Visit note: city drainage department, sewer inspection crews

They need a tethered, wheeled crawler robot that drives a camera through sewers. They run their own vans and pay for their own repairs, so worn parts should be stock items that their yard can fit with hand tools.

**Pipes.** Round sewers of 400 to 700 mm bore and flat-floored culverts up to 650 mm high. The lens must sit at mid-height in all of them. At each joint it looks square at the wall and sweeps the full circle, joint after joint, without stopping to unwind. They also want to see behind when reversing.

**Getting in.** It goes down on a rope. Nobody climbs down, so whatever it hangs from must be cleared out of the camera's way from the street. The lifting point bears 530 N. Chambers are 1 m across, and the crawler must stand in one with its tether plugged in. Two people lift it from the van: 32 kg at most.

**Their reels stay.** 100 m of 7.5 mm cable, six cores, 72 V, good for about 260 W of load on board. The reel hauls a stuck crawler out at up to 1.5 kN. Wet cable drags with about 100 N at full length. They want at least 25 m/min.

**Conditions.** IP68, up to 3 m of water, -10 to 50 °C, grit and sewage. The crew must learn of a leak before the electronics drown.

**Business.** 100 a year. We can sell at about 20,000 euros, so it must cost no more than 8,000 to build. We are a machining shop: our largest mill takes 600 mm, and there are 10,000 euros for tooling on the whole machine.

## Design

**Where the lens has to be**

I start with the pipe, because it fixes the wheels and the lift. In a 700 mm bore the tyres stand on the curve. With a 280 mm track and tyres rounded to about 35 mm, the pipe's centre lies 35 + √(315² − 140²) = 317 mm above the tyres' lowest line. A 650 mm culvert asks for 325 mm. I fold the lens down to 110 mm and give it 250 mm of rise, so it reaches 360 mm.

One set of wheels does not suit the whole range. Wheels of 210 mm on that track would meet the wall of a 400 mm pipe at 58 degrees. So every axle carries a small wheel of 134 mm, close to the hull, and the four end axles take a large wheel outside it on an adapter. With the large wheels and their adapters off, the crawler stands in the 400 mm pipe at about 24 degrees. The centre is then 182 mm up, and the lens reaches from 72 to 322 mm.

The axles are 165 mm apart, so a 210 mm wheel cannot go on the middle one. Its small wheel hangs 38 mm clear of a flat floor, but on a ledge it touches 16 mm before the belly does, and it is driven.

The large tyre is a 2.50-4 trolley tyre that the yard can buy anywhere. Studs hold the two rim halves together, so the wheel comes off on four M6 screws still inflated.

**Torque to six wheels**

Cable drag is 100 N. Two 80 W gearmotors, one for each side, give 7.5 N·m at the wheels: 2 × 7.5 / 0.105 = 143 N, at 62 rpm or 41 m/min. Reducers of 126:1 would pull 181 N, but drive the small wheels at only 21 m/min. With 100:1 these make 62 × 2π × 0.067 = 26 m/min. A motor at each large wheel would be simpler to gear. But one wheel may have all the grip, so each motor would need nearly the same size, and two more add 1.8 kg and their price.

The motors are 128 mm long and the hull's room is 80 mm wide, so they lie lengthwise, one ahead and one behind. Mitre gears turn the drive onto the middle axle. At the 14.3 N·m peak the mitre gear's key sees 14.3 / 0.007 = 2.0 kN on 14 × 2 mm, or 73 MPa. A bronze bush holds each pinion's nose, so the reducer does not carry the tooth load alone.

From the middle axle I considered chain, but it stretches and needs tensioners inside a sealed hull. Five module 1.5 gears of 55 teeth span the three axles exactly, 82.5 mm apart, and run in grease behind a side cover. The peak tooth load is 14.3 / 0.04125 = 347 N.

The large wheel overhangs. If two wheels carry everything, each takes 123 N at 140 mm from the middle, and the outer bearing takes 123 × 102 / 23 = 545 N. A 6002 stands about 2.8 kN, which leaves room for bumps. The axles are 316, hard-chromed where the seals run.

**Raising and turning the head**

A single arm of 337 mm would pitch the head by 48 degrees at the top and use up half its tilt. A parallelogram keeps it level. I could push it with an outside screw actuator, but then a driven rod slides through its seal in sewage. Instead a worm inside the lift housing turns a cross shaft, and the upper links clamp on its squares. Only a turning shaft passes the wall.

I allow 5 kg for the carrier, the head and half the links: 5 × 9.81 × 0.337 = 16.5 N·m. Two 60 N gas springs take off about 4.5 N·m when folded. The drive is rated at 22 N·m. The worm's lead is 4.8 degrees, so it should hold the lift without a brake; greased and shaken it may creep, which a loaded drive must show.

A cable wound round the neck would have to be unwound every few joints, so the head rolls on a hollow spindle with an eight-way slip ring. The motor gives 0.25 N·m, and 76:19 gears make about 0.9 N·m of it. Its gearhead bears 0.5 × 4 = 2 N·m at the spindle. A disc spring therefore lets the roll gear slip at an estimated 1.8 N·m if someone wrenches the head.

Tilt is 90 degrees each way through a 2:1 toothed belt, with 0.45 N·m. A 1 kg camera that is 25 mm out of balance asks 0.25 N·m. A steel hoop round the folded head stands 48 mm ahead of the camera's face.

**Water, gas and wires**

Hull and head are each filled with dry gas to 0.5 bar. Three metres of water is 0.3 bar, and a fill made at 20 °C still has 1.5 × 263 / 293 − 1 = 0.35 bar at -10 °C, so a leak blows outward first, and pressure sensors report the loss. Each axle has two lip seals back to back, one for gas and one for water, and the wheel hub's greased cup keeps grit off them. Static joints are O-rings in grooves round rounded pockets. The seals are nitrile, which covers the temperature range.

At 24 V the load is held to 10 A. Over a 2.9 ohm cable that would lose 29 V, more than the supply itself, so a converter on board makes 24 V from the reel's 72 V. When the reel hauls the crawler out, the wheels drive the motors, and a brake resistor cooled by the hull takes that energy. The pull itself goes from a cable grip to an M10 tow eye: 1,500 N / 58 mm² = 26 MPa. The cable runs to its plug in a slack bow.

**Made without big tools**

A die for a 500 mm hull would eat the tooling budget by itself, and a sand casting needs every sealing face milled anyway and may leak through its pores. At 100 a year I mill the hull, covers, deck and housings from 6061. The hull is 501 mm long, within our mill, and its pockets have corner radii that a cutter can leave. Stainless would weigh nearly three times as much.

Axles, pins and lamp bodies are turned. Hoop and bail are laser-cut 304, the bail TIG-welded. The rim halves are spun on one former and differ only in their drilling. The only mould is for the small tyre, at 600 a year. Gearmotors, worm set, mitre gears and bearings are bought.

The bail leans on a forward stop, and a rearward tug on the rope folds it flat. The lift may rise only after that. Even if the bow's peak took the whole bending moment, 265 N × 69 mm on 161 mm³ is 114 MPa, below the yield of 304.

Assembly starts with axles, gears and covers, then mitre gears, supply, motors and main board from above. The deck goes on with lift and tail camera already built on it. Links, carrier and head follow, then hoop, bail and wheels. For service, axle seals come out from outside once the wheel is off.

**Against the brief**

The model that follows lacks the lift cable's socket; this, the trial of the tipping by the tether and the other open points below hold up its release.

- Lens at mid-height: met, 182, 317 and 325 mm needed, with 322 mm reached on small wheels and 360 on large.
- Full sweep, square view, rear view: met for the walls, the crown and astern, with endless roll, 90 degrees of tilt each way and a tail camera. With the lift high, the hoop and the hull's nose come into the picture when the camera looks straight down, so the view of the floor is to be tested. Zooming in clears only the view straight down: a little to either side, the hoop's bars cross the middle of the picture. The strips they hide must be looked at again with the lens lower, and the test must show if enough of the joint remains. One sweep from mid-height thus misses part of the floor: the hoop must be made to fold aside, unless the crews, still to be asked, can work with the second look.
- 1 m chamber: met, 830 mm from hoop to plug and 339 mm wide, with the cable bent up in the space left.
- 32 kg: about 25 kg estimated, to be weighed.
- 25 m/min: met on the large wheels, 41; about 26 on the small ones, to be timed.
- 100 N of drag: the motors give 143 N, or about 133 N within the current limit, but it needs a grip of 0.4 on slime; to be tested.
- 260 W: to be tested on their reel. Full pull would take 24 V × 10.6 A = 254 W, with the converter's own loss on top. So the main board holds the load to 10 A, or 240 W, and at 93% the converter takes 240 / 0.93 = 258 W. This costs only pull beyond the 100 N: the wheels keep 7.8 of their 8.4 A, for about 143 × 7.8 / 8.4 = 133 N.
- 1.5 kN haul and 530 N lift: to be proof-loaded. Bow and tow eye are well below yield, the eye in a straight pull. A slanting haul near the chamber also bends it; that and the bail's pins, welds and screws are not worked out here, and must be before release.
- IP68, 3 m, the temperatures and the leak warning: to be tested.
- Lifting point cleared from the street: a tug on the rope folds the bail; to be tried in a manhole.
- Yard repairs: met for large tyres, tubes and axle seals. Small wheels and glasses also change with hand tools, but they are our own spares, not stock items: would the crews keep a set in their yard? Missed for the lift cable: it ends on the main board, so the hull must be opened to change it. A socket like the carrier's must replace the gland, and the tight loop be laid out anew for it.
- 8,000 euros and the tooling limit: not costed; parts, hours and tools are still to be added up. Milling, spinning, bought drives and a single mould serve them.

Weak spots that stay open:

- The lift cable loops from gland to plug in little room. I estimate a 19 mm bend at the top of the lift where 52 mm is usual, so it is a wearing part, and the new loop for the socket must bend wider. Folded, its loop stands about 305 mm high, and its clearance in the smallest pipes must be tried.
- At 806 mm from hoop to tow eye, the crawler must be tipped by more than 40 degrees to pass a 600 mm cover, and it hangs flatter than that, so the crew has to guide it in. Hands in an open shaft I do not accept: the tether, tied to the tow eye, must tip it from the street, in and out, to be tried in a manhole before release. The plug sits right above that eye, so the trial must also show that the upward pull does not bear on it.
- The slip torque rests on an assumed friction. It must be measured: below the drive's peak of 1.6 N·m or above the gearhead's 2 N·m, another disc spring is needed.
- Only gear friction and shorted motors hold roll and tilt, and the crawler on a slope. If a trial shows creep there or in the lift, the motors concerned need brakes.

design.py (build123d, millimetres) builds the pieces and their assembly, and ends with product, the parts list, where each made piece names the folder of its shop programs. Its other words: bodies: what moves as one, the first standing still; joins: how the copies of a body hold; joints: a tree, each at 0 in the pose drawn; stops: copies that meet at the end of a range; loops: pins that close a linkage; couples: gears, screws, belts and cables; rolls: how it runs on the floor; order: each copy with the way it comes from, and how far; show: about six seconds of the product at work; along: threaded on before the wire is fixed; yearly: how many are made in a year; spec: the ratings, loads, sizes and flows of such a product; drives: what moves each axis; tools: tool points with their payload; harnesses: wires and cables with their ends, holds and runs, cut to length; tolerances: datums, sizes and fits that matter, by piece. Part 1 of 4:

FILE: design.py
"""Tethered six-wheel sewer inspection crawler with a parallelogram lift and a roll-and-tilt zoom head. It faces -x."""
from math import acos, asin, atan, atan2, cos, degrees, hypot, pi, radians, sin, sqrt, tan

from build123d import *


LEFT, RIGHT = -1, 1
SIDES = (LEFT, RIGHT)
UP, DOWN, FORE, AFT = (0, 0, 1), (0, 0, -1), (-1, 0, 0), (1, 0, 0)
PITCH = {2: 0.4, 2.5: 0.45, 3: 0.5, 4: 0.7, 5: 0.8, 6: 1, 8: 1.25, 10: 1.5}
CORE = {2: 1.6, 2.5: 2.05, 3: 2.5, 4: 3.3, 5: 4.2, 6: 5, 8: 6.8, 10: 8.5}
CLEAR = {2: 2.4, 2.5: 2.9, 3: 3.4, 4: 4.5, 5: 5.5, 6: 6.6}
KEY_DEPTHS = {2: (1.2, 1), 4: (2.5, 1.8), 5: (3, 2.3)}  # DIN 6885: in the shaft, in the hub
GROOVE = {2: (1.5, 2.7, 1.5), 1.5: (1.2, 2.1, 1.1)}  # O-ring cord: land beside the room, width, depth
LEAD_IN, TIGHT, SNUG = 0.5, 0.02, 0.01  # interference of a pressed bearing ring: TIGHT in aluminium (P6), SNUG on steel (N6, m5)
EDGE_BREAK = 0.4  # on long cut edges that a hand meets; smaller pieces are tumbled
FLOAT, PROUD = 0.1, 0.05  # a window, ground to 0.05, floats on its O-ring, whose groove is that much shallower
PANE_T, PANE_LEDGE, SQUEEZED, FLOOD_DEPTH = 2, 1.9, 1.15, 6  # a small window lies on a 1.5 mm O-ring in the corner of its seat

# Wheels
TYRE_R, TRACK_Y, TREAD_PITCHES = 105, 140, 24
AXLE_Z, AXLE_PITCH = TYRE_R, 165
AXLES_X, IDLERS_X = (-AXLE_PITCH, 0, AXLE_PITCH), (-AXLE_PITCH / 2, AXLE_PITCH / 2)
RIM_R, RIM_T, RIM_HOLE, RIM_PCD, VALVE_R, VALVE_ANGLE = 60.5, 2, 41, 70, 47, -45
RIM_LINE = [(0, RIM_T), (48, RIM_T, 3), (49.5, 23, 7), (RIM_R - 0.2, 24)]  # the dished face of a 4 inch split rim
VALVE_HOLE, VALVE_SLANT, VALVE_FOOT, VALVE_THREAD = 12, 45, 6, (7.7, 0.794, 8)  # the stem's way through the corner of disc and barrel; 8V1 thread
VALVE_LINE = [(46, 0, 2.4), (40.5, 0, 6), (37.5, -17.5, 17)]  # the bent TR87 stem from its foot to its cap: outward, round the wheel, along the axle
RIM_STUD_PCD, RIM_STUD_ANGLE, SPIGOT_H = 78, 25, 4  # flush studs join the halves, and their nuts lie on the inner side
OUTER_STUD_HOLES, INNER_STUD_HOLES = (5, RIM_STUD_ANGLE), (CLEAR[5], 2 * VALVE_ANGLE - RIM_STUD_ANGLE)
SMALL_R, SMALL_Y, SMALL_W, SMALL_LUGS = 67, 71, 33, 18
HUB_R, HUB_W, HUB_PCD, HUB_RECESS = 36, 39, 50, 30
HUB_BOSS, HUB_SQUARE, HUB_SEAT = 11.7, 20, 32  # where the hub's pilot bore, its square and its web begin
ADAPTER_W = TRACK_Y - RIM_T - SMALL_Y - HUB_W
SQUARE, SQUARE_R = 12, 2.6  # driving square of the axles and the lift shaft
SEAL_NECK, SEAL_CONE = 12.8, 2.2  # DIN 3760 lead-in of 27 degrees from the square up to the seals' land

# Hull, about the middle axle
NOSE_X, CHIN_X, TAIL_X = -246, -224, 255
HULL_Y, COVER_T, BOSS_Y = 56, 8, 82
HULL_BOTTOM, CHIN_Z, SHOULDER_Z, HULL_TOP, SHOULDER_ANGLE = -51, -13, 40, 52, 30
ROOM_X, ROOM_Y, ROOM_R, RIB_Y, LEDGE_Z, FLOOR_Z = (-211, 242), 40, 10.5, 31, 27, -39
GALLERY_Y, GALLERY_R, LEDGE_Y = 43, 43.5, (ROOM_Y + RIB_Y) / 2
COVER_SCREWS = [(k * x, z) for k in (-1, 1) for x in (AXLE_PITCH / 4, AXLE_PITCH * 3 / 4, 208) for z in (-34, 34)]
BRACKET_SCREWS = [(x, z) for x, z in COVER_SCREWS if -AXLE_PITCH < x < 0 < z]
DECK_T = 7
DECK_Z = AXLE_Z + HULL_TOP + DECK_T
DECK_SCREWS = [(-196 + 96 * k, s * 48) for k in range(5) for s in SIDES] + [(x, s * 18) for x in (-220, 249.5) for s in SIDES]
HOOP_X, HOOP_R, HOOP_BAR, HOOP_T = -506, 88, 10, 8
HOOP_SCREWS = [(-236, y) for y in (-45, -15, 15, 45)]
SOCKET_Z, TOW_Z, FILL_AT, VENT_AT = 18, -28, (174, 0), (189, 0)
GRIP_X, GRIP_SLEEVE, GRIP_Z, TETHER_D = 296.7, (230, 290), 5.3, 7.5  # the tether's strain relief

# Wheel drive: the gears run in grease
GEAR_M, GEAR_Z, GEAR_W, GEAR_HUB = 1.5, 55, 9, 12
BEVEL_M, BEVEL_Z, BEVEL_FACE, BEVEL_FRONT, BEVEL_BACK, BEVEL_SCREW = 2, 20, 9, 13, 27.5, 24.8
BEVEL_BORE, BEVEL_HUB, BEVEL_KEY, KEY_W = 14, 25, 14, 5
NOSE_D, NOSE_BUSH, PEDESTAL, PEDESTAL_SCREWS = 8, (10, 10), (23, 32, 8.5), [(s * 6, -s * 9) for s in SIDES]  # outer bearings of the two pinions
AXLE_D, AXLE_Y, MOTOR_Y, MOTOR_X, MOTOR_L, MOUNT_T, MOUNT_Z = 15, 33, 5, 40, 128, 9, 19
EAR_T, EAR_L, EAR_SCREWS = 7.5, 25.5, (4.5, 21)  # the motor mount's ears, from the motor's face
AXLE_SQUARE, AXLE_END = SMALL_Y + HUB_SQUARE - 0.5 - AXLE_Y, SMALL_Y + HUB_SEAT - AXLE_Y
BEARINGS = {688: (8, 10.6, 16, 5), 6000: (10, 15.1, 26, 8), 6002: (15, 20.4, 32, 9), 6801: (12, 14.9, 21, 5), 6805: (25, 28.8, 37, 7), 6902: (15, 19.2, 28, 7), 7901: (12, 18.4, 24, 6)}

# Electrics
MAIN_BOARD, HEAD_BOARD, LAMP_BOARD, BOARD_T = (230, 62), (46, 34), (28, 13), 1.6
MAIN_HOLES = [(x, s * 26.5) for x in (-92, 0, 92) for s in SIDES]
HEAD_HOLES = [(-19, 13), (-19, -13), (11, 0)]
LAMP_HOLES, LAMP_PADS = [(-10.5, 0), (10.5, 0)], (0, 3.5)
SPOT_D, SPOT_LED_PCD, SPOT_HOLES, LENS_H = 28, 14, [(-9.5, -5.5), (9.5, -5.5)], 8.3
TRAY_SCREWS, TRAY_T, TRAY_H = [(x, s * LEDGE_Y) for x in IDLERS_X for s in SIDES], 3, 6
CONVERTER_X, MODEM_X, RESISTOR_X = 209.5, 98, -194
CONVERTER_H, CONVERTER_HOLES = 13, [(k * 13.1, s * 23.6) for k in (-1, 1) for s in SIDES]  # quarter brick: M3 at 26.2 x 47.2
CONVERTER, STANDOFF, PIN_H = (39, 60.6), 3, 6.3
CONVERTER_PINS = [(k * 7.62, s * 25.4) for s in (RIGHT, LEFT) for k in (-1, 1)]  # quarter brick: plus and minus of its inlet, then of its outlet
FEED_PADS = [(k * 3, CONVERTER_PINS[-1][1]) for k in (-1, 1)]
MODEM_HOLES, RESISTOR_HOLES = [(-34, 0), (34, 0)], [(0, -15), (0, 15)]

# Lift
UPPER_PIVOT, LOWER_PIVOT, LINK = (110, 208), (76, 178), (-337, -3)  # x, z; LINK leads from a rear pivot to its front pivot
RISE = 250
LIFT_RANGE = round(degrees(asin((RISE + LINK[1]) / hypot(*LINK)) + atan(LINK[1] / LINK[0])))
LINK_Y, UPPER_T, LOWER_T, LINK_EDGE, STUD_AT, STUD_HEAD = 42, 12, 8, 1, (-129, 8), (16, 11)
HOUSING_X, HOUSING_STEP, HOUSING_H, NARROW_Y, WIDE_Y, HOUSING_BEVEL, HOUSING_EDGE = (-8, 147), 82, 71, 32, 39, 14, 4
LINK_BOSS = LINK_Y - NARROW_Y - 1
HOUSING_SCREWS = [(x, s * y) for x, y in ((4, 22.5), (92, 28), (135, 28)) for s in SIDES]
GLAND_AT = (3, 221)
WORM_M, WORM_D, WORM_L, WORM_SHOULDER, SHIM_T = 2, 24, 22, 17, 0.5  # a lead of 4.8 degrees: the worm holds the lift
WHEEL_Z, WHEEL_W, WHEEL_R, WHEEL_HUB, SECTOR_TEETH, LIFT_KEY, WHEEL_SCREW = 28, 16, 30.6, (28, 20), 7, 32, -14
WORM_Z = UPPER_PIVOT[1] - (WORM_D + WORM_M * WHEEL_Z) / 2
CRADLE_X, CRADLE_Y, CRADLE_Z, CRADLE_SCREWS = (-24, 26.5), 26, 14.5, [(k * 8, s * 20.5) for k in (-1, 1) for s in SIDES]
FLANGE_T, LIFT_MOTOR_L, LIFT_MOTOR_SHAFT, MOTOR_KEY, MOTOR_KEY_AT = 5, 82, (8, 21), (2, 14), 13
LIFT_MOTOR_X = CRADLE_X[0] - FLANGE_T
FLANGE_SCREWS, SENSOR_AT = [(s * 16.5, k * 11) for s in SIDES for k in (-1, 1)], (-13.5, 18, CRADLE_Z)
SPRING_Y, ANCHOR_AT, ANCHOR_SCREWS = 34, (-200, 173), [(0, -10), (0, 10)]
TAIL_AT, TAIL_L, TAIL_Y, TAIL_H, LID_L = 207, 37, 53, 23, 13
TAIL_SCREWS, TAIL_LAMP_Y, LID_SCREW_Y = [(19, s * 15) for s in SIDES], 28.7, 47.8
TAIL_BEZEL, TAIL_BEZEL_T, TAIL_BEZEL_SCREW_Y, LID_SCREW_SINK = (103.2, 19.6), 4, 9.7, 2.5
REAR_CAMERA_X, REAR_CAMERA_L, REAR_EYE = 9.9, 19, 10.4

# Carrier, about the roll axis on its front face
CARRIER_X, ROLL_Z = -275, 110
CARRIER_T, CARRIER_BACK, CAP_T, CARRIER_BOTTOM, COLLAR = 22, 36, 20, -30, (58, 8)
POD_L, POD_Y, POD_Z, POD_LAMP, POD_BEZEL_T, POD_NOTCH = 37, 52, (68, 118), (17, 88), 5, 2.5
POD_SCREWS, POD_THREADS, POD_EDGE = [(s * y, z) for y, z in ((45, 75), (20, 111)) for s in SIDES], [(-31.5, s * 12.5) for s in SIDES], 3
CAP_SCREWS, PLUG_Z = [(s * 26.5, z) for z in (72, 107) for s in SIDES] + [(0, 113.5)], 96
DUCT_X, PASSAGE_X, PASSAGE_SLANT, SPINDLE_PCD, COUPLING_WALL = 14.5, 5, 9, 35, 2.8
LAMP_AT, LAMP_D, LAMP_L, ARM_T, ARM_SCREW_X = (71, 34), 38, 39, 12, 16
LAMP_FLOOR, LAMP_LEDGE, LAMP_WELL, LIP_T, LIP_SCREW_Y, LIP_SCREW_Z = 17, 26, 9, 5, 26.5, 8.5
CAP_NOSE = LAMP_LEDGE + SQUEEZED + 4 - LAMP_L

# Head, about the tilt axis
TILT_X = -411
FORK_R, FORK_Y, FORK_ROOT, FORK_L, HUMP_R, FORK_BORE = 34, (32, 44), 70, 121, 42, 66
CHEEK_EDGE, CHEEK_CROWN, CHEEK_NOSE = 2.5, 7.5, 4.5
CHEEK_SCREWS = [(x, k * 27.5) for x in (-2, 55, 114) for k in (-1, 1)] + [(-27.5, 0)]
HUB_SCREW_PCD, PLATE_PCD, PLATE_D, PLATE_PILOT, SLIP_AT, SLIP_L = 74, 52, 60, 59.96, -0.5, 22
ROLL_M, ROLL_GEAR_Z, ROLL_PINION_Z, ROLL_W = 0.5, 76, 19, 4
SPINDLE_END, FRONT_BEARING, PLATE_FRONT, ROLL_FACE, ROLL_GEAR_AT, REAR_BEARING = -21, -16, -7, -4, -1.7, 5  # along the roll axis, from the fork's back
CLUTCH_SPRING, CLUTCH_H, CLUTCH_SEAT, CLUTCH_WEB = (18.3, 35.5, 0.9), 1.2, 18, 3.3  # DIN 2093 C 35.5, pressed from 2.05 to 1.2 mm: 830 N
HEAD_SHAFT, HEAD_PILOT, PULLEY_L, PULLEY_SCREW = 4, 7, 7.3, 4.8  # shaft and pilot of both head gearmotors
ROLL_CENTRES = ROLL_M * (ROLL_GEAR_Z + ROLL_PINION_Z) / 2
TILT_MOTOR_AT, PULLEY_TEETH, ROLLER_AT, THROW = (89.3, -9), (40, 20), (45, 0.3), 1.2  # a 244 mm GT2 belt, set by a roller on an eccentric
TILT_RANGE, TILT_STOP = 90, (24, -12)  # radius and angle of the stop screw
ROLL_MOTOR_L, TILT_MOTOR_L, HOME_AT = 45, 52, (-0.5, -14.5)  # HOME_AT: the tilt's Hall switch on the head board
HEAD_BOARD_X, HEAD_BOARD_Y = 51, 38.5
CLIP_AT, CLIP_TURN, CLIP_EYE = (19, -10), -35, (-5, 2.25)  # screw, slant and eye of the clip on the camera's wires
SHELL_Y, SHELL_Z, SHELL_R, BROW_Z, JAW_Z, SEAM_X, FACE_X = 31, 37, 69, 52, -46, -22, -37
PLATE_FACE, MOUTH_X, PLATE_X, LENS_EYE, ZOOM_SCREWS = -34, -30, -23, 21.4, [(s * 19, 0) for s in SIDES]
BEZEL_SCREWS, CAMERA_LAMP_Z = [(s * 26.5, z) for s in SIDES for z in (-36, 37)] + [(0, BROW_Z - 4.5)], 23.5
SIDE_SCREWS = [(s * 29, k * 13) for s in SIDES for k in (-1, 1)]
TRUNNION_D, TRUNNION_CONE = BEARINGS[6801][0], 1.5  # ISO 3601-2 lead-in of 18 degrees from the pilot up to the tilt seal's land
PILOT_D, PILOT_L, PILOT_SQUARE, PILOT_THREAD = 11, 3.5, (8, 2.2), (9, 0.75)  # the trunnions' ends in the shell
RIB_GROOVES, RIB_PITCH, SHELL_EDGE, EDGE_FROM, SPIGOT = 7, 7, 3, 10, 4

# Bail
BAIL_AT, BAIL_LEAN, BAIL_FOLD = (-68, 180), 18, 101
BAIL_T, BAIL_W, BOW_T, BOW_FROM, LUG_R, LUG_W = 5, 25, 8, 165, (12, 22), 12
BAIL_Y = HULL_Y + COVER_T + BAIL_T + 0.5


# ---------------------------------------------------------------- sketches and features
def polar(r, angle):
    return r * cos(radians(angle)), r * sin(radians(angle))


def bolt_circle(d, count, first=0):
    return [polar(d / 2, first + 360 * k / count) for k in range(count)]


def out(side):
    return (0, side, 0)


def on(point, way, x_dir=None):
    """The place at a point whose z axis is way."""
    return Location(Plane(point, x_dir=x_dir, z_dir=way))


def outline(*corners):
    """A polygon; a third number at a corner is its radius."""
    with BuildSketch() as s:
        with BuildLine():
            Polyline([c[:2] for c in corners], close=True)
        make_face()
        for u, v, r in (c for c in corners if len(c) == 3):
            fillet(s.vertices().sort_by_distance((u, v, 0))[0], r)
    return s.sketch


def symmetric(*half):
    """An outline from its right half."""
    return outline(*half, *[(-c[0], *c[1:]) for c in reversed(half) if c[0]])


def oblong(u0, u1, v0, v1, r=0, grow=0):
    with BuildSketch() as s:
        with Locations(((u0 + u1) / 2, (v0 + v1) / 2)):
            size = (abs(u1 - u0) + 2 * grow, abs(v1 - v0) + 2 * grow)
            RectangleRounded(*size, r + grow) if r else Rectangle(*size)
    return s.sketch


def centred(size, r=0, grow=0):
    return oblong(-size[0] / 2, size[0] / 2, -size[1] / 2, size[1] / 2, r, grow)


def discs(d, *centres):
    with BuildSketch() as s:
        with Locations(*centres or [(0, 0)]):
            Circle(d / 2)
    return s.sketch


def slot(length, width, centre=(0, 0), angle=0):
    with BuildSketch() as s:
        with Locations(centre):
            SlotOverall(length, width, rotation=angle)
    return s.sketch


def hexagon(flats):
    return outline(*bolt_circle(flats / cos(pi / 6), 6))


def square(size=SQUARE, r=SQUARE_R, grow=0):
    return oblong(-size / 2, size / 2, -size / 2, size / 2, r, grow)


def plane(axis, at):
    """Sketches across x are drawn in (y, z), across y in (x, z), across z in (x, y)."""
    return {"x": Plane.YZ.offset(at), "y": Plane.XZ.offset(-at), "z": Plane.XY.offset(at)}[axis]


def pad(sketch, axis, a, b, mode=Mode.ADD):
    extrude(plane(axis, min(a, b)) * sketch, abs(b - a), dir=[float(axis == k) for k in "xyz"], mode=mode)


def pocket(sketch, axis, a, b):
    pad(sketch, axis, a, b, Mode.SUBTRACT)


def trim(sketch, axis):
    pad(sketch, axis, -600, 600, Mode.INTERSECT)


def turn(*profile, mode=Mode.ADD):
    """Revolves a profile of (radius, z) about z."""
    revolve(Plane.XZ * outline(*profile), Axis.Z, mode=mode)


def bores(points, way, *steps):
    """Holes that enter at points along way; steps are (diameter, depth) down the wall."""
    with BuildPart() as tool:
        turn((0, steps[0][1]), *[(d / 2, z) for d, z in steps], (0, steps[-1][1]))
    add([on(p, way) * tool.part for p in points], mode=Mode.SUBTRACT)


def holes(points, way, d, depth):
    bores(points, way, (d, 0), (d, depth))


def tapped(points, way, m, depth):
    """Blind threads, with the tap drill's run-out."""
    bores(points, way, (m, 0), (m, depth), (CORE[m], depth), (CORE[m], depth + round(1.6 * PITCH[m] + 0.05, 1)))


def countersunk(points, way, m, depth):
    head = 2.24 * m
    bores(points, way, (head, 0), (CLEAR[m], (head - CLEAR[m]) / 2), (CLEAR[m], depth))


def counterbored(points, way, m, d, sink, depth):
    bores(points, way, (d, 0), (d, sink), (CLEAR[m], sink), (CLEAR[m], depth))


def seats(points, way, d, depth, *further):
    """Fitting bores with a lead-in."""
    bores(points, way, (d + 2 * LEAD_IN, 0), (d, LEAD_IN), (d, depth), *further)


def seal_groove(room, cord, axis, face, into):
    """An O-ring groove round room(grow), sunk into the face."""
    land, width, depth = GROOVE[cord]
    pocket(room(land + width) - room(land), axis, face, face + into * depth)


def teeth(m, z, backlash):
    """A 20 degree involute wheel with a tooth on +x."""
    pitch, pressure = m * z / 2, radians(20)
    base, root, tip = pitch * cos(pressure), pitch - 1.25 * m, pitch + m
    involute = lambda a: tan(a) - a
    half = lambda r: degrees((pi * m / 2 - backlash) / (2 * pitch) + involute(pressure) - involute(acos(min(base / r, 1))))
    with BuildSketch() as s:
        with BuildLine():
            foot = max(root, base)
            tooth = [ThreePointArc([polar(r, k * half(r)) for r in (foot, (foot + tip) / 2, tip)]) for k in (-1, 1)]
            tooth += [Line(polar(root, k * half(root)), polar(foot, k * half(root))) for k in (-1, 1) if foot > root]
            tooth += [RadiusArc(polar(tip, half(tip)), polar(tip, -half(tip)), tip), Line(polar(root, half(root)), polar(root, 360 / z - half(root)))]
            add([e.edge().rotate(Axis.Z, 360 * k / z) for k in range(1, z) for e in tooth])
        make_face()
    return s.sketch


def key_seat(d, width, length, middle, form="A"):
    """DIN 6885 seat on the +x side of a shaft along z. A key of form B has square ends, and bears all along."""
    plan = slot(length, width, (0, middle), 90) if form == "A" else Pos(0, middle) * centred((width, length + 3.2), 1.6)
    pocket(plan, "x", d / 2 - KEY_DEPTHS[width][0], d / 2 + 3)


def keyway(d, width, z0, z1):
    pocket(oblong(0, d / 2 + KEY_DEPTHS[width][1], -width / 2, width / 2), "z", z0, z1)


def seal_lead_in(root):
    """Radius and z of the cone and the neck that are turned behind a driving square, so that a lip slides from the square onto its land."""
    k, r, neck = root / abs(root), AXLE_D / 2, SEAL_NECK / 2
    return [(r, root - k * (SEAL_CONE + 0.5)), (neck, root - k * 0.5), (neck, root + k * 0.5), (r, root + k * 1.2)]


def notch(centre, d):
    """The room of a screw's head, open to the nearer side, or to the top."""
    y, z = centre
    return slot(d + 12, d, (y + 6 * y / abs(y), z)) if y else slot(d + 12, d, (0, z + 6), 90)


def d_bore(d):
    """For a shaft with a 0.5 mm flat, with room for retaining compound."""
    return discs(d + 0.04) - oblong(d / 2 - 0.48, d, -d, d)


# The rooms that seals run round
def hull_room(grow=0):
    return oblong(*ROOM_X, -ROOM_Y, ROOM_Y, ROOM_R, grow)


def gallery(grow=0):
    with BuildSketch() as s:
        add(discs(2 * (GALLERY_R + grow), *[(x, 0) for x in AXLES_X + IDLERS_X]))
        fillet([v for v in s.vertices() if abs(v.Y) > 1], 12 - grow)
    return s.sketch


def housing_room(grow=0):
    g = grow
    half = [(-2.5 - g, 25.5 + g, 5 + g), (80 - 0.4 * g, 25.5 + g, 9 - g), (86 - 0.4 * g, 31.5 + g, 5 + g), (141.5 + g, 31.5 + g, 5 + g)]
    return outline(*half, *[(x, -y, r) for x, y, r in reversed(half)])


def anchor_room(grow=0):
    return oblong(-4, 4, -15, 15, 3.5, grow)


def tail_foot(grow=0):
    return oblong(4.5, 24, -19, 19, 4, grow)


def tail_room(grow=0):
    return oblong(-39, 39, -6.5, 6.5, 4.5, grow)


def flood_room(grow=0):
    return centred((LAMP_BOARD[0] + 1, LAMP_BOARD[1] + 0.6), 3.1, grow)


def rear_eye(grow=0):
    return discs(REAR_EYE + 2 * grow)


def lens_eye(grow=0):
    return discs(LENS_EYE + 2 * grow)


def pod_room(grow=0):
    return oblong(-36, 36, POD_LAMP[1] - 11, POD_LAMP[1] + 11, 10, grow)


def carrier_room(grow=0):
    return oblong(-20.5, 20.5, 74, 106, 8.5, grow)


def cheek_room(grow=0):
    return nosed(19 + grow, 110 + grow, 6.5 + grow)


def camera_room(grow=0):
    return oblong(-21.8, 21.8, -32, 32, 9.5, grow)


def nosed(r, length, corner=0):
    """A bar along +x with a round nose about the origin."""
    with BuildSketch() as s:
        Circle(r)
        Rectangle(length, 2 * r, align=(Align.MIN, Align.CENTER))
        if corner:
            fillet(s.vertices().group_by(Axis.X)[-1], corner)
    return s.sketch


# ---------------------------------------------------------------- hull
def hull_side():
    return outline((NOSE_X, SHOULDER_Z - 1), (NOSE_X + 13, HULL_TOP), (TAIL_X, HULL_TOP), (TAIL_X, HULL_BOTTOM), (CHIN_X, HULL_BOTTOM), (CHIN_X, CHIN_Z), (NOSE_X, CHIN_Z))


def shoulder_y(z):
    """Half the body's width on its sloping shoulder."""
    return HULL_Y + COVER_T - (z - SHOULDER_Z) * tan(radians(SHOULDER_ANGLE))


def make_hull():
    with BuildPart() as p:
        pad(hull_side(), "y", -HULL_Y, HULL_Y)
        chamfer(p.edges().group_by(Axis.Z)[0], EDGE_BREAK)
        pocket(hull_room(), "z", LEDGE_Z, HULL_TOP)
        back = CONVERTER_X + 20  # the wall behind it keeps the tow eye's thread blind
        room = oblong(ROOM_X[0], back, -RIB_Y, RIB_Y, ROOM_R)  # motor room
        for x0, x1 in ((ROOM_X[0], -185), (-145, -91), (-74, -43), (43, 74), (91, 145), (185, back)):  # bays between the bearing ribs
            room += oblong(x0, x1, -ROOM_Y, ROOM_Y, ROOM_R)
        pocket(room, "z", FLOOR_Z, LEDGE_Z)
        well = room & (oblong(-150, -30, -HULL_Y, HULL_Y) + oblong(30, 150, -HULL_Y, HULL_Y))
        for k in (-1, 1):  # the floor stays thick under the resistor, the pedestal and the converter
            well += oblong(k * 12, k * 172, -RIB_Y, RIB_Y, ROOM_R)
        pocket(well - discs(14, *[(MODEM_X + x, y) for x, y in MODEM_HOLES]), "z", HULL_BOTTOM + 3.5, FLOOR_Z)
        pocket(oblong(185, ROOM_X[1], -ROOM_Y, ROOM_Y, ROOM_R), "z", -18, LEDGE_Z)
        for s in SIDES:
            pocket(oblong(-74, 74, 0, s * ROOM_Y, ROOM_R), "z", MOUNT_Z, LEDGE_Z)
            pocket(gallery(), "y", s * GALLERY_Y, s * HULL_Y)
            seats([(x, s * GALLERY_Y, 0) for x in AXLES_X], out(-s), 32, GALLERY_Y - AXLE_Y, (27, GALLERY_Y - AXLE_Y), (27, GALLERY_Y - RIB_Y))
            seats([(x, s * GALLERY_Y, 0) for x in IDLERS_X], out(-s), 10, 9.5)
            tapped([(x, s * HULL_Y, z) for x, z in COVER_SCREWS], out(-s), 4, 10)
            tapped([(s * (MOTOR_X - x), k * LEDGE_Y, MOUNT_Z) for k in SIDES for x in EAR_SCREWS], DOWN, 4, 8.1)
        tapped([(x, y, HULL_TOP) for x, y in DECK_SCREWS], DOWN, 4, 6.1)
        tapped([(x, y, LEDGE_Z) for x, y in TRAY_SCREWS], DOWN, 4, 8)
        tapped([(CONVERTER_X + x, y, FLOOR_Z) for x, y in CONVERTER_HOLES], DOWN, 3, 8.5)
        tapped([(x0 + x, y, FLOOR_Z) for x0, some in ((MODEM_X, MODEM_HOLES), (RESISTOR_X, RESISTOR_HOLES)) for x, y in some], DOWN, 4, 8)
        tapped([(x, y, FLOOR_Z) for x, y in PEDESTAL_SCREWS], DOWN, 5, 8.7)
        tapped([(x, y, CHIN_Z) for x, y in HOOP_SCREWS], UP, 5, 10)
        tapped([(TAIL_X, 0, TOW_Z)], FORE, 10, 18.5)
        holes([(TAIL_X, 0, SOCKET_Z)], FORE, 20, TAIL_X - ROOM_X[1])  # M20 x 1.5 for the tether socket
    return p.part


def side_cover(side):
    """Its origin is the middle axle on the joint face."""
    axles, idlers = [(x, 0) for x in AXLES_X], [(x, 0) for x in IDLERS_X]
    with BuildPart() as p:
        pad(hull_side(), "y", 0, COVER_T)
        chamfer(p.edges().group_by(Axis.Y)[-1], EDGE_BREAK)
        trim(outline((0, HULL_BOTTOM), (COVER_T, HULL_BOTTOM), (COVER_T, SHOULDER_Z), (shoulder_y(HULL_TOP) - HULL_Y, HULL_TOP), (0, HULL_TOP)), "x")
        pad(discs(38, *axles), "y", COVER_T, BOSS_Y - HULL_Y)  # seal bosses
        for grow, depth in ((0, 1.5), (-3, 5)):  # stepped, to leave wall under the shoulder
            pocket(gallery(grow) - discs(38, *axles) - discs(14.5, *idlers), "y", 0, depth)
        pocket(discs(20, *idlers), "y", 0, 0.2)
        seal_groove(gallery, 2, "y", 0, 1)
        seats([(x, 0, 0) for x in AXLES_X], out(1), 32, 9.2, (22, 9.2), (22, 12))
        seats([(x, BOSS_Y - HULL_Y, 0) for x in AXLES_X], out(-1), 26, 14)  # the pair of seals is pressed down to a shoulder
        holes([(x, 0, 0) for x in IDLERS_X], out(1), 10, 5.5)  # the idler pins are its dowels
        countersunk([(x, COVER_T, z) for x, z in COVER_SCREWS if (x, z) not in BRACKET_SCREWS], out(-1), 4, COVER_T)
        holes([(x, COVER_T, z) for x, z in BRACKET_SCREWS], out(-1), CLEAR[4], COVER_T)
        if side == LEFT:
            mirror(about=Plane.XZ, mode=Mode.REPLACE)
    return p.part


def make_left_cover():
    return side_cover(LEFT)


def make_right_cover():
    return side_cover(RIGHT)


def make_deck():
    nose, tail, anchor = NOSE_X + 13.5, Pos(TAIL_AT, 0), Pos(ANCHOR_AT[0], 0)
    with BuildPart() as p:
        pad(symmetric((shoulder_y(HULL_TOP + 0.5), 0), (shoulder_y(HULL_TOP + 0.5), 0.5), (shoulder_y(HULL_TOP + DECK_T), DECK_T)), "x", nose, TAIL_X)
        chamfer(p.edges().group_by(Axis.X)[-1].sort_by(Axis.Z)[-1], EDGE_BREAK)
        pocket(outline((nose, 0.5), (nose + DECK_T, DECK_T + 0.5), (nose, DECK_T + 0.5)), "y", -70, 70)
        pocket(oblong(-184, -18, -37, 37, ROOM_R), "z", 0, 3.5)
        seal_groove(hull_room, 2, "z", 0, 1)
        tongue = WORM_SHOULDER - 0.1  # the worm cradle hangs through the deck, astride two tongues
        well = oblong(LIFT_MOTOR_X - 7, -tongue, -23.5, 23.5, 3.2) + oblong(-20, 20, -15, 15) + oblong(tongue, CRADLE_X[1] + 1, -22.5, 22.5, 3.2)
        pocket(Pos(UPPER_PIVOT[0], 0) * well, "z", 0, DECK_T)
        pocket(oblong(-2.5, 86, -17, 17, 3.2) + oblong(12, 56, -24, 24, 5.5), "z", 0, DECK_T)  # way for the lift motor and its wires
        pocket(tail * oblong(4.5, 14, -10, 10, 4), "z", 0, DECK_T)
        seal_groove(housing_room, 2, "z", DECK_T, -1)
        seal_groove(lambda g: tail * tail_foot(g), 1.5, "z", DECK_T, -1)
        seal_groove(lambda g: anchor * anchor_room(g), 1.5, "z", DECK_T, -1)
        countersunk([(x, y, DECK_T) for x, y in DECK_SCREWS], DOWN, 4, DECK_T)
        under = HOUSING_SCREWS + [(x0 + x, y) for x0, some in ((UPPER_PIVOT[0], CRADLE_SCREWS), (ANCHOR_AT[0], ANCHOR_SCREWS)) for x, y in some]
        holes([(x, y, 0) for x, y in under], UP, CLEAR[4], DECK_T)
        holes([(TAIL_AT + x, y, 0) for x, y in TAIL_SCREWS], UP, CLEAR[3], DECK_T)
        holes([(*FILL_AT, 0)], UP, 8, DECK_T)  # M8 x 1 for the fill valve
        bores([(*VENT_AT, DECK_T)], DOWN, (2.24 * 4, 0), (4, 0.62 * 4), (4, DECK_T))  # opened to flush the hull with dry gas
    return p.part


def make_hoop():
    """Its origin is the middle of its row of screws."""
    tip, back = HOOP_X - HOOP_SCREWS[0][0], HOOP_BAR
    centre = Pos(tip + HOOP_R, 0)
    with BuildPart() as p:
        pad(centre * nosed(HOOP_R, back - tip - HOOP_R, 42), "z", 0, HOOP_T)
        pocket(centre * nosed(HOOP_R - HOOP_BAR, -back - tip - HOOP_R, 24), "z", 0, HOOP_T)
        holes([(0, y, 0) for _, y in HOOP_SCREWS], UP, CLEAR[5], HOOP_T)  # in the cross bar under the nose
    return p.part


def make_board_tray():
    with BuildPart() as p:
        pad(oblong(-112, 112, -ROOM_Y + 0.5, ROOM_Y - 0.5, 6), "z", 0, TRAY_T)
        pad(discs(8, *MAIN_HOLES), "z", TRAY_T, TRAY_H)
        for x in (-48, 48):
            pocket(oblong(x - 32, x + 32, -18, 18, 8), "z", 0, TRAY_T)
        for s in SIDES:
            pocket(oblong(-47, 47, s * (RIB_Y + 0.5), s * 50, 6.5), "z", 0, TRAY_T)  # room for the screws of the motor mounts
        holes([(x, y, 0) for x, y in TRAY_SCREWS], UP, CLEAR[4], TRAY_T)
        holes([(x, y, 0) for x, y in MAIN_HOLES], UP, 3, TRAY_H)
    return p.part


# ---------------------------------------------------------------- wheel drive
def axle(driven):
    """Along z from the inner bearing's shoulder. It is hard-chromed for the seals."""
    r, end, stub, tip = AXLE_D / 2, AXLE_END, BEVEL_BORE / 2, BEVEL_FRONT + MOTOR_Y - AXLE_Y
    shoulder = BEVEL_BACK + MOTOR_Y - AXLE_Y
    inner_end = [(0, tip), (stub - 0.5, tip), (stub, tip + 0.5), (stub, shoulder), (r, shoulder)] if driven else [(0, 0), (r - 0.5, 0), (r, 0.5)]
    with BuildPart() as p:
        turn(*inner_end, (r, 9), (9.5, 9), (9.5, 11), (r, 11), *seal_lead_in(AXLE_SQUARE), (r, end - 0.5), (r - 0.5, end), (0, end))
        pocket(discs(20) - square(grow=-0.03), "z", AXLE_SQUARE, end)
        key_seat(AXLE_D, KEY_W, GEAR_HUB, 11 + GEAR_HUB / 2, "B")
        if driven:
            key_seat(BEVEL_BORE, KEY_W, BEVEL_KEY, shoulder - BEVEL_KEY / 2, "B")
        tapped([(0, 0, end)], DOWN, 8, 16)
    return p.part


def make_end_axle():
    return axle(False)


def make_middle_axle():
    return axle(True)


def gear_web(hub):
    pocket(discs(72) - discs(hub), "z", 2.5, GEAR_W)
    holes([(*c, 0) for c in bolt_circle(52, 6, 30)], UP, 18, GEAR_W)


def make_axle_gear():
    with BuildPart() as p:
        pad(teeth(GEAR_M, GEAR_Z, 0.1), "z", 0, GEAR_W)
        pad(discs(26), "z", -2, 0)
        pad(discs(20), "z", GEAR_W, GEAR_HUB - 2)
        seats([(0, 0, -2)], UP, AXLE_D, GEAR_HUB)
        keyway(AXLE_D, KEY_W, -2, GEAR_HUB)
        gear_web(26)
    return p.part


def make_idler_gear():
    with BuildPart() as p:
        pad(teeth(GEAR_M, GEAR_Z, 0.1), "z", 0, GEAR_W)
        seats([(0, 0, GEAR_W)], DOWN, 26 - SNUG, 8, (22, 8), (22, GEAR_W))
        gear_web(32)
    return p.part


def make_idler_pin():
    with BuildPart() as p:
        turn((0, -9), (4.5, -9), (5.015, -8), (5.015, 0), (7, 0), (7, 5), (5, 5), (5, 13), (4.985, 13.2), (4.985, 17.5), (4.5, 18), (0, 18))
    return p.part


def make_motor_mount():
    """It hangs between the ledges of the middle ribs. The motor's axis is z, its face z = 0; y is up."""
    with BuildPart() as p:
        pad(Pos(-MOTOR_Y, 0) * symmetric((RIB_Y - 5, -21, 8), (RIB_Y - 0.05, 6), (RIB_Y - 0.05, MOUNT_Z - 6), (RIB_Y - 3, MOUNT_Z - 4, 1.6), (RIB_Y - 3, MOUNT_Z, 1.6),
                                         (ROOM_Y - 0.5, MOUNT_Z), (ROOM_Y - 0.5, MOUNT_Z + EAR_T)), "z", -MOUNT_T, 0)
        for k in SIDES:  # long ears take the pitching moment of the mitre gear
            pad(Pos(-MOTOR_Y, 0) * oblong(k * (RIB_Y - 3), k * (ROOM_Y - 0.5), MOUNT_Z, MOUNT_Z + EAR_T), "z", -EAR_L, -MOUNT_T)
        seats([(0, 0, 0)], DOWN, 25, MOUNT_T)  # face of a 42 mm planetary reducer
        counterbored([(*c, -MOUNT_T) for c in bolt_circle(35, 4, 45)], UP, 4, 7.5, 4, MOUNT_T)
        holes([(k * LEDGE_Y - MOTOR_Y, MOUNT_Z, -z) for k in SIDES for z in EAR_SCREWS], out(1), CLEAR[4], EAR_T)
    return p.part


def make_pedestal():
    """Between the two pinions: its bushes take three quarters of the tooth force off the reducers. It is screwed down once the shafts have lined it up."""
    with BuildPart() as p:
        pad(centred(PEDESTAL, 3), "z", FLOOR_Z, PEDESTAL[2])
        for s in SIDES:
            seats([(s * PEDESTAL[0] / 2, s * MOTOR_Y, 0)], (-s, 0, 0), *NOSE_BUSH)
        holes([(x, y, FLOOR_Z) for x, y in PEDESTAL_SCREWS], UP, CLEAR[5], PEDESTAL[2] - FLOOR_Z)
    return p.part


# ---------------------------------------------------------------- wheels
def make_wheel_hub():
    """It is centred on the round axle and clamped on the axle's end. Its cup runs round the cover's boss, packed with grease, and keeps grit off the seal"""
    with BuildPart() as p:
        turn((HUB_R - 2.5, 0), (HUB_R, 0), (HUB_R, SMALL_W), (39, SMALL_W), (39, SMALL_W + 2), (28.5, HUB_W), (0, HUB_W),
             (0, HUB_BOSS), (19.6, HUB_BOSS), (19.6, 7), (21.2, 7), (21.2, 26), (HUB_R - 2.5, 26))
        seats([(0, 0, HUB_BOSS)], UP, AXLE_D + 0.03, HUB_SQUARE - HUB_BOSS)
        pocket(square(), "z", HUB_SQUARE, HUB_SEAT)
        seats([(0, 0, HUB_W)], DOWN, HUB_RECESS, 3, (8.4, 3), (8.4, HUB_W - HUB_SEAT))
        tapped([(*c, HUB_W) for c in bolt_circle(HUB_PCD, 5)], DOWN, 5, 10)
    return p.part


def make_small_tyre():
    shoulder, groove = 12, 4
    with BuildPart() as p:
        turn((HUB_R, 0), (SMALL_R, 0), (SMALL_R - 0.5, shoulder, 3), (42, SMALL_W), (HUB_R, SMALL_W))
        with BuildPart(mode=Mode.PRIVATE) as gap:
            pad(outline((SMALL_R - groove, -1), (SMALL_R + 1, -1), (SMALL_R + 1, SMALL_W + 1), (39.5, SMALL_W + 1), (40, SMALL_W - 2), (SMALL_R - groove - 0.5, shoulder - 2)), "y", -3.5, 3.5)
            core = extrude(oblong(40.5, 57.5, -5.4, 5.4, 2), 24, taper=1.5, mode=Mode.PRIVATE)  # cored from the inner face
            add(core.split(Plane((57, 0, 8), z_dir=(-1, 0, -1))))
        with PolarLocations(0, SMALL_LUGS):
            add(gap.part, mode=Mode.SUBTRACT)
    return p.part


def make_wheel_adapter():
    pilot, spigot, top = HUB_RECESS / 2 - 0.04, RIM_HOLE / 2 - 0.15, ADAPTER_W + SPIGOT_H
    with BuildPart() as p:
        turn((13, -2), (pilot - 0.5, -2), (pilot, -1.5), (pilot, 0), (31.5, 0), (31.5, ADAPTER_W - 9), (41.5, ADAPTER_W - 9), (41.5, ADAPTER_W),
             (spigot, ADAPTER_W), (spigot, top - 0.5), (spigot - 0.5, top), (0, top), (0, ADAPTER_W), (13, ADAPTER_W))
        counterbored([(*c, top) for c in bolt_circle(HUB_PCD, 5)], DOWN, 5, 11, top - 8, top)
        pocket(discs(13.5, *bolt_circle(HUB_PCD, 5)), "z", ADAPTER_W, top)
        holes([(*c, ADAPTER_W) for c in bolt_circle(RIM_PCD, 4)], DOWN, 6, 9)
        holes([(*c, 0) for c in bolt_circle(46, 5, 36)], UP, 13, 22)
        for k in range(4):  # room for the rim's own nuts
            pocket(Rot(0, 0, RIM_STUD_ANGLE + 90 * k) * slot(21, 11, (RIM_STUD_PCD / 2 + 5, 0)), "z", ADAPTER_W - 9, ADAPTER_W)
    return p.part


def valve_way():
    """Start and direction of the slanted hole that notches a half's barrel; the two notches close round the valve's foot."""
    along, down = polar(1, VALVE_SLANT)
    way = Vector(*polar(along, VALVE_ANGLE), -down)
    return Vector(*polar(VALVE_R, VALVE_ANGLE), RIM_T) - way * 8, way


def rim_half(stud_hole, stud_angle):
    """Four studs hold the halves together, so that a wheel comes off its adapter whole and inflated."""
    (_, disc), (wall, _, r0), (seat, lip, r1), edge = RIM_LINE
    with BuildPart() as p:
        turn((RIM_HOLE / 2, disc), *RIM_LINE[1:], (RIM_R, edge[1] - RIM_T), (seat + 1.87, lip - 1.84, r1 - RIM_T), (wall + 1.86, 0, r0 + RIM_T), (RIM_HOLE / 2, 0))
        holes([(*c, 0) for c in bolt_circle(RIM_PCD, 4)], UP, CLEAR[6], RIM_T)
        holes([(*c, 0) for c in bolt_circle(RIM_STUD_PCD, 4, stud_angle)], UP, stud_hole, RIM_T)
        start, way = valve_way()
        holes([start], way, VALVE_HOLE, 16)
    return p.part


def make_outer_rim():
    return rim_half(*OUTER_STUD_HOLES)


def make_inner_rim():
    return rim_half(*INNER_STUD_HOLES)


# ---------------------------------------------------------------- lift
def make_lift_housing():
    """Its origin is on the deck above the middle axle."""
    (x0, x1), top, bevel, edge = HOUSING_X, HOUSING_H, HOUSING_BEVEL, HOUSING_EDGE
    shaft, pivot = (UPPER_PIVOT[0], UPPER_PIVOT[1] - DECK_Z), (LOWER_PIVOT[0], LOWER_PIVOT[1] - DECK_Z)
    half = [(x0, NARROW_Y), (HOUSING_STEP - 7, NARROW_Y, 11), (HOUSING_STEP, WIDE_Y, 6), (x1, WIDE_Y)]
    with BuildPart() as p:
        pad(outline(*half, *[(c[0], -c[1], *c[2:]) for c in reversed(half)]), "z", 0, top)
        chamfer(p.edges().group_by(Axis.Z)[-1].filter_by(Axis.Y, reverse=True), edge)
        trim(outline((x0, 0), (x1, 0), (x1, top - bevel), (x1 - bevel, top, 5), (x0 + bevel, top, 5), (x0, top - bevel)), "y")
        for s in SIDES:
            for k, x, y in ((-1, x0, NARROW_Y), (1, x1, WIDE_Y)):  # the chamfer runs on down both bevels
                slope = Plane((x - k * bevel / 2, s * y, top - bevel / 2), x_dir=out(1), z_dir=(k, 0, -1))
                extrude(slope * outline(*bolt_circle(2 * edge, 4)), bevel + edge, both=True, mode=Mode.SUBTRACT)
            pocket(outline((89, -6), (143, -6), (143, 54, 4), (132, 65, 4), (89, 65, 4)), "y", s * (WIDE_Y - 1), s * WIDE_Y)
            pad(oblong(pivot[0] - 10, pivot[0] + 10, 0, pivot[1] + 9), "y", s * 30, s * (LINK_Y - 1))
        pocket(oblong(-2.5, 141, -18, 18, 8.5), "z", 0, 36)  # motor room
        pocket(oblong(shaft[0] - 17, shaft[0] + 23, -CRADLE_Y - 0.05, CRADLE_Y + 0.05, 8.5), "z", 0, 19.5)  # the cradle is its pilot
        pocket(oblong(11, 66, -25, 25, 8.5), "z", 0, top - 5)  # wire room
        pocket(oblong(48, 141, -22, 22, 8.5), "z", 0, 50)  # gear room
        pocket(oblong(48, 130, -22, 22, 8.5), "z", 0, top - 3)
        for s in SIDES:
            seats([(shaft[0], s * (WIDE_Y - 1), shaft[1])], out(-s), 28 - TIGHT, 14, (24, 14), (24, 17))
            pivot_hole((pivot[0], s * (LINK_Y - 1), pivot[1]), s)
        bores([(x0, 0, GLAND_AT[1] - DECK_Z)], AFT, (24, 0), (24, GLAND_AT[0] - x0), (12, GLAND_AT[0] - x0), (12, 20))  # M12 x 1.5 for the gland
        tapped([(x, y, 0) for x, y in HOUSING_SCREWS], UP, 4, 11)
    return p.part


def pivot_hole(point, side):
    """Pilot and thread for a pivot pin."""
    holes([point], out(-side), 10, 3)
    tapped([point], out(-side), 6, 14)


def upper_link(side):
    """Its origin is the rear pivot on the inner face."""
    (fx, fz), boss = LINK, -LINK_BOSS
    with BuildPart() as p:
        pad(outline((21.5, 12, 3), (-66, 18, 40), (fx - 12.5, fz + 12.2, 12), (fx - 12.5, fz - 12.8, 12), (-64, -6, 40), (21.5, -12, 2)), "y", boss, UPPER_T)
        chamfer(p.edges().group_by(Axis.Y)[-1], LINK_EDGE)
        for x0, x1 in ((fx + 60, -105), (-48, 30)):  # it stays thick at the carrier, and beside the narrow part of the housing
            pocket(oblong(x0, x1, -30, 30), "y", boss, 0)
        pocket(square() + slot(52, 2.2, (5, 0)), "y", 0, UPPER_T)  # slit clamp
        holes([(fx, boss, fz)], out(1), 12, UPPER_T - boss)
        pocket(slot(*STUD_HEAD, STUD_AT), "y", UPPER_T - 4, UPPER_T)
        holes([(STUD_AT[0], 0, STUD_AT[1])], out(1), 8, UPPER_T)
        bores([(14.5, UPPER_T / 2, 14)], DOWN, (7.5, 0), (7.5, 6), (CLEAR[4], 6), (CLEAR[4], 14), (4, 14), (4, 27))
        if side == LEFT:
            mirror(about=Plane.XZ, mode=Mode.REPLACE)
    return p.part


def make_left_upper_link():
    return upper_link(LEFT)


def make_right_upper_link():
    return upper_link(RIGHT)


def make_lower_link():
    fx, fz = LINK
    with BuildPart() as p:
        pad(outline((9, 7.5, 8), (-43, 16.5, 40), (fx - 9, fz + 8.4, 8.5), (fx - 9, fz - 9, 8.5), (-44, -1, 40), (9, -10.8, 8)), "y", -LOWER_T / 2, LOWER_T / 2)
        chamfer(p.edges().filter_by(Axis.Y, reverse=True), LINK_EDGE)
        holes([(0, -LOWER_T / 2, 0), (fx, -LOWER_T / 2, fz)], out(1), 12, LOWER_T)
    return p.part


def pivot_pin(length, head=10):
    """A hollow pin under a conical cap that sinks its M6 screw."""
    shank = [(3.3, -length), (4.6, -length), (4.98, 0.4 - length), (4.98, 0)] if length else [(3.3, 0)]
    with BuildPart() as p:
        turn(*shank, (head, 0), (head, 2), (7, 5.5), (5.5, 5.5), (5.5, 1.5), (3.3, 1.5))
    return p.part


def make_short_pivot_pin():
    return pivot_pin(LOWER_T + 4.2, 9)


def make_long_pivot_pin():
    return pivot_pin(LINK_Y + UPPER_T - NARROW_Y + 3.2)


def make_shaft_cap():
    return pivot_pin(0)


def make_thrust_washer():
    """Between link and housing: it locates the lift shaft, and keeps the seal in."""
    return make_ring(15.2, 32, LINK_Y - WIDE_Y + 0.8)


def make_lift_shaft():
    end = LINK_Y + UPPER_T  # the caps seat on the shaft's ends, so the thrust washers keep their play
    half = [(8.5, 23.4), (8, 23.9), (7.5, 23.9), *seal_lead_in(LINK_Y), (7.5, end - 1), (6.5, end), (0, end)]
    with BuildPart() as p:
        turn(*half, *[(r, -z) for r, z in reversed(half)])
        for k in (-1, 1):
            pocket(discs(20) - square(grow=-0.04), "z", k * LINK_Y, k * end)
            tapped([(0, 0, k * end)], (0, 0, -k), 6, 13)
        key_seat(17, KEY_W, LIFT_KEY, 0)
    return p.part


def make_worm_shaft():
    end, collar = WORM_SHOULDER + BEARINGS[7901][3], -WORM_L / 2
    with BuildPart() as p:
        turn((0, -end), (5.5, -end), (6, 0.5 - end), (6, -WORM_SHOULDER), (8.5, -WORM_SHOULDER), (8.5, collar), (6, collar), (6, end - 0.5), (5.5, end), (0, end))
        d, tip = LIFT_MOTOR_SHAFT[0], LIFT_MOTOR_X + LIFT_MOTOR_SHAFT[1]
        holes([(0, 0, -end)], UP, d, end + tip + 1)
        keyway(d, MOTOR_KEY[0], -end, tip)  # the motor's keyed shaft floats endwise in it
        holes([(6, 0, tip)], FORE, 2.5, 3)  # the slotting tool runs out here
        key_seat(12, 4, 16, 3)
    return p.part


def make_worm_cradle():
    """Its origin is the middle of the worm. Its rails lie on the deck."""
    front, back = CRADLE_X
    half = [(front, 20), (-WORM_SHOULDER, 20, 6.5), (-9, CRADLE_Y, 6), (11, CRADLE_Y, 4), (WORM_SHOULDER, 18.5, 6.5), (back, 18.5, 3)]
    seat = WORM_SHOULDER + BEARINGS[7901][3] - front
    with BuildPart() as p:
        pad(outline(*half, *[(c[0], -c[1], *c[2:]) for c in reversed(half)]) - centred((2 * WORM_SHOULDER, 30), 3.5), "z", -CRADLE_Z, CRADLE_Z)
        chamfer(p.edges().group_by(Axis.Z)[-1], 1)
        pocket(centred((2 * WORM_SHOULDER, 60)), "z", -CRADLE_Z, DECK_Z - WORM_Z)
        seats([(front, 0, 0)], AFT, 24, seat, (20, seat), (20, back - front))
        tapped([(front, y, z) for y, z in FLANGE_SCREWS if z > 0], AFT, 3, 6)
        holes([(front, y, z) for y, z in FLANGE_SCREWS if z < 0], AFT, 3, 7)
        tapped([(x, y, DECK_Z - WORM_Z) for x, y in CRADLE_SCREWS], UP, 4, 10.1)
        tapped([SENSOR_AT], DOWN, 3, 6)
    return p.part


def make_motor_flange():
    with BuildPart() as p:
        pad(centred((40, 2 * CRADLE_Z), 3), "x", 0, FLANGE_T)
        pad(discs(23.95), "x", FLANGE_T, FLANGE_T + 1)
        bores([(FLANGE_T + 1, 0, 0)], FORE, (20, 0), (20, 1), (17, 1), (17, FLANGE_T + 1))
        counterbored([(FLANGE_T + 1, s * 13, 0) for s in SIDES], FORE, 3, 6.5, 4, FLANGE_T + 1)  # face of a 32 mm planetary reducer
        holes([(0, y, z) for y, z in FLANGE_SCREWS], AFT, CLEAR[3], FLANGE_T)
    return p.part


def make_spring_stud():
    length = LINK_Y + UPPER_T - SPRING_Y + 7.8
    with BuildPart() as p:
        turn((0, 4), (3.98, 4), (3.98, length - 0.4), (3.6, length), (0, length))
        pad(slot(STUD_HEAD[0] - 0.2, STUD_HEAD[1] - 0.2), "z", 0, 4)
        tapped([(0, 0, length)], DOWN, 5, 10)
    return p.part

def make_spring_anchor():
    pin = ANCHOR_AT[1] - DECK_Z
    with BuildPart() as p:
        pad(oblong(-9, 9, 4.5 - SPRING_Y, SPRING_Y - 4.5, 3), "z", 0, pin + 7)
        chamfer(p.edges().group_by(Axis.Z)[-1], 1.5)
        for s in SIDES:
            holes([(0, s * (SPRING_Y - 4.5), pin)], out(-s), 8, 3)
            tapped([(0, s * (SPRING_Y - 4.5), pin)], out(-s), 4, 10)
        tapped([(x, y, 0) for x, y in ANCHOR_SCREWS], UP, 4, 11)
    return p.part


def make_anchor_pin():
    with BuildPart() as p:
        turn((0, -3), (3.6, -3), (3.98, -2.6), (3.98, 8.8), (6, 8.8), (6, 11.4), (0, 11.4))
        countersunk([(0, 0, 11.4)], DOWN, 4, 15)
    return p.part


def tail_section():
    return symmetric((TAIL_Y, -TAIL_H / 2), (TAIL_Y, TAIL_H / 2 - 2.5), (TAIL_Y - 2.5, TAIL_H / 2))


def lamp_seat(centre, way, pads_way, wall, screws=LAMP_HOLES, pads=LAMP_PADS):
    """Two threads and the wire hole behind a lamp board."""
    seat = Plane(centre, x_dir=Vector(pads_way).cross(Vector(way)), z_dir=way)
    tapped([seat.from_local_coords(c) for c in screws], -seat.z_dir, 2, 4.2 if wall > 6 else wall)
    holes([seat.from_local_coords(pads)], -seat.z_dir, 5.8, wall)


def window_seat(room, centre, face, into, depth):
    """A light-tight room along x, with the seat of its own window and O-ring."""
    pocket(Pos(centre) * room(PANE_LEDGE), "x", face, face + into * (PANE_T + SQUEEZED))
    pocket(Pos(centre) * room(), "x", face, face + into * depth)


def make_tail_housing():
    """Its origin is the middle of its front face. The rear camera and its lamps look out of the back"""
    face = TAIL_L - TAIL_BEZEL_T
    with BuildPart() as p:
        pad(tail_section(), "x", 0, TAIL_L)
        pocket(tail_room(), "x", 0, 14)
        pocket(centred(TAIL_BEZEL, 5, 0.1), "x", face, TAIL_L)
        holes([(0, 0, 0)], AFT, 12.1, REAR_CAMERA_X + REAR_CAMERA_L)
        window_seat(rear_eye, (0, 0), face, -1, FLOOD_DEPTH)
        for s in SIDES:
            window_seat(flood_room, (s * TAIL_LAMP_Y, 0), face, -1, FLOOD_DEPTH)
            lamp_seat((face - FLOOD_DEPTH, s * TAIL_LAMP_Y, 0), AFT, UP, 15)
        pocket(oblong(4.5, 14, -10, 10, 4), "z", -TAIL_H / 2, -6)
        tapped([(x, y, -TAIL_H / 2) for x, y in TAIL_SCREWS], UP, 3, 6.5)
        tapped([(face, s * TAIL_BEZEL_SCREW_Y, 0) for s in SIDES], FORE, 2.5, 7)
        holes([(0, s * LID_SCREW_Y, 0) for s in SIDES], AFT, CLEAR[3], TAIL_L)
    return p.part


def make_tail_bezel():
    """It clamps the three windows. Its two outer screws go on through the housing into the lid."""
    with BuildPart() as p:
        pad(centred(TAIL_BEZEL, 5), "z", 0, TAIL_BEZEL_T)
        bores([(0, 0, TAIL_BEZEL_T)], DOWN, (13, 0), (11, 1), (11, TAIL_BEZEL_T))
        for s in SIDES:
            pocket(Pos(s * TAIL_LAMP_Y, 0) * flood_room(), "z", 0, TAIL_BEZEL_T)
        countersunk([(s * TAIL_BEZEL_SCREW_Y, 0, TAIL_BEZEL_T) for s in SIDES], DOWN, 2.5, TAIL_BEZEL_T)
        counterbored([(s * LID_SCREW_Y, 0, TAIL_BEZEL_T) for s in SIDES], DOWN, 3, 6, LID_SCREW_SINK, TAIL_BEZEL_T)
    return p.part


def make_tail_lid():
    with BuildPart() as p:
        pad(tail_section(), "x", -LID_L, 0)
        chamfer(p.edges().group_by(Axis.X)[0], 1)
        pocket(tail_room(), "x", 3 - LID_L, 0)
        seal_groove(tail_room, 1.5, "x", 0, -1)
        tapped([(0, s * LID_SCREW_Y, 0) for s in SIDES], FORE, 3, 7)
    return p.part


# ---------------------------------------------------------------- carrier and lamps
def pod_section():
    return symmetric((POD_Y, POD_Z[0], 8), (POD_Y, 94, 12), (27, POD_Z[1], 25))


def carrier_section(bottom, r):
    return (pod_section() & symmetric((NARROW_Y, 80), (NARROW_Y, 108.5), (NARROW_Y - 8, POD_Z[1] + 2))) + symmetric((NARROW_Y, bottom, r), (NARROW_Y, 90))


def front_pivot(pivot):
    """A link's front pivot in the carrier's x and z."""
    return pivot[0] + LINK[0] - CARRIER_X, pivot[1] + LINK[1] - ROLL_Z
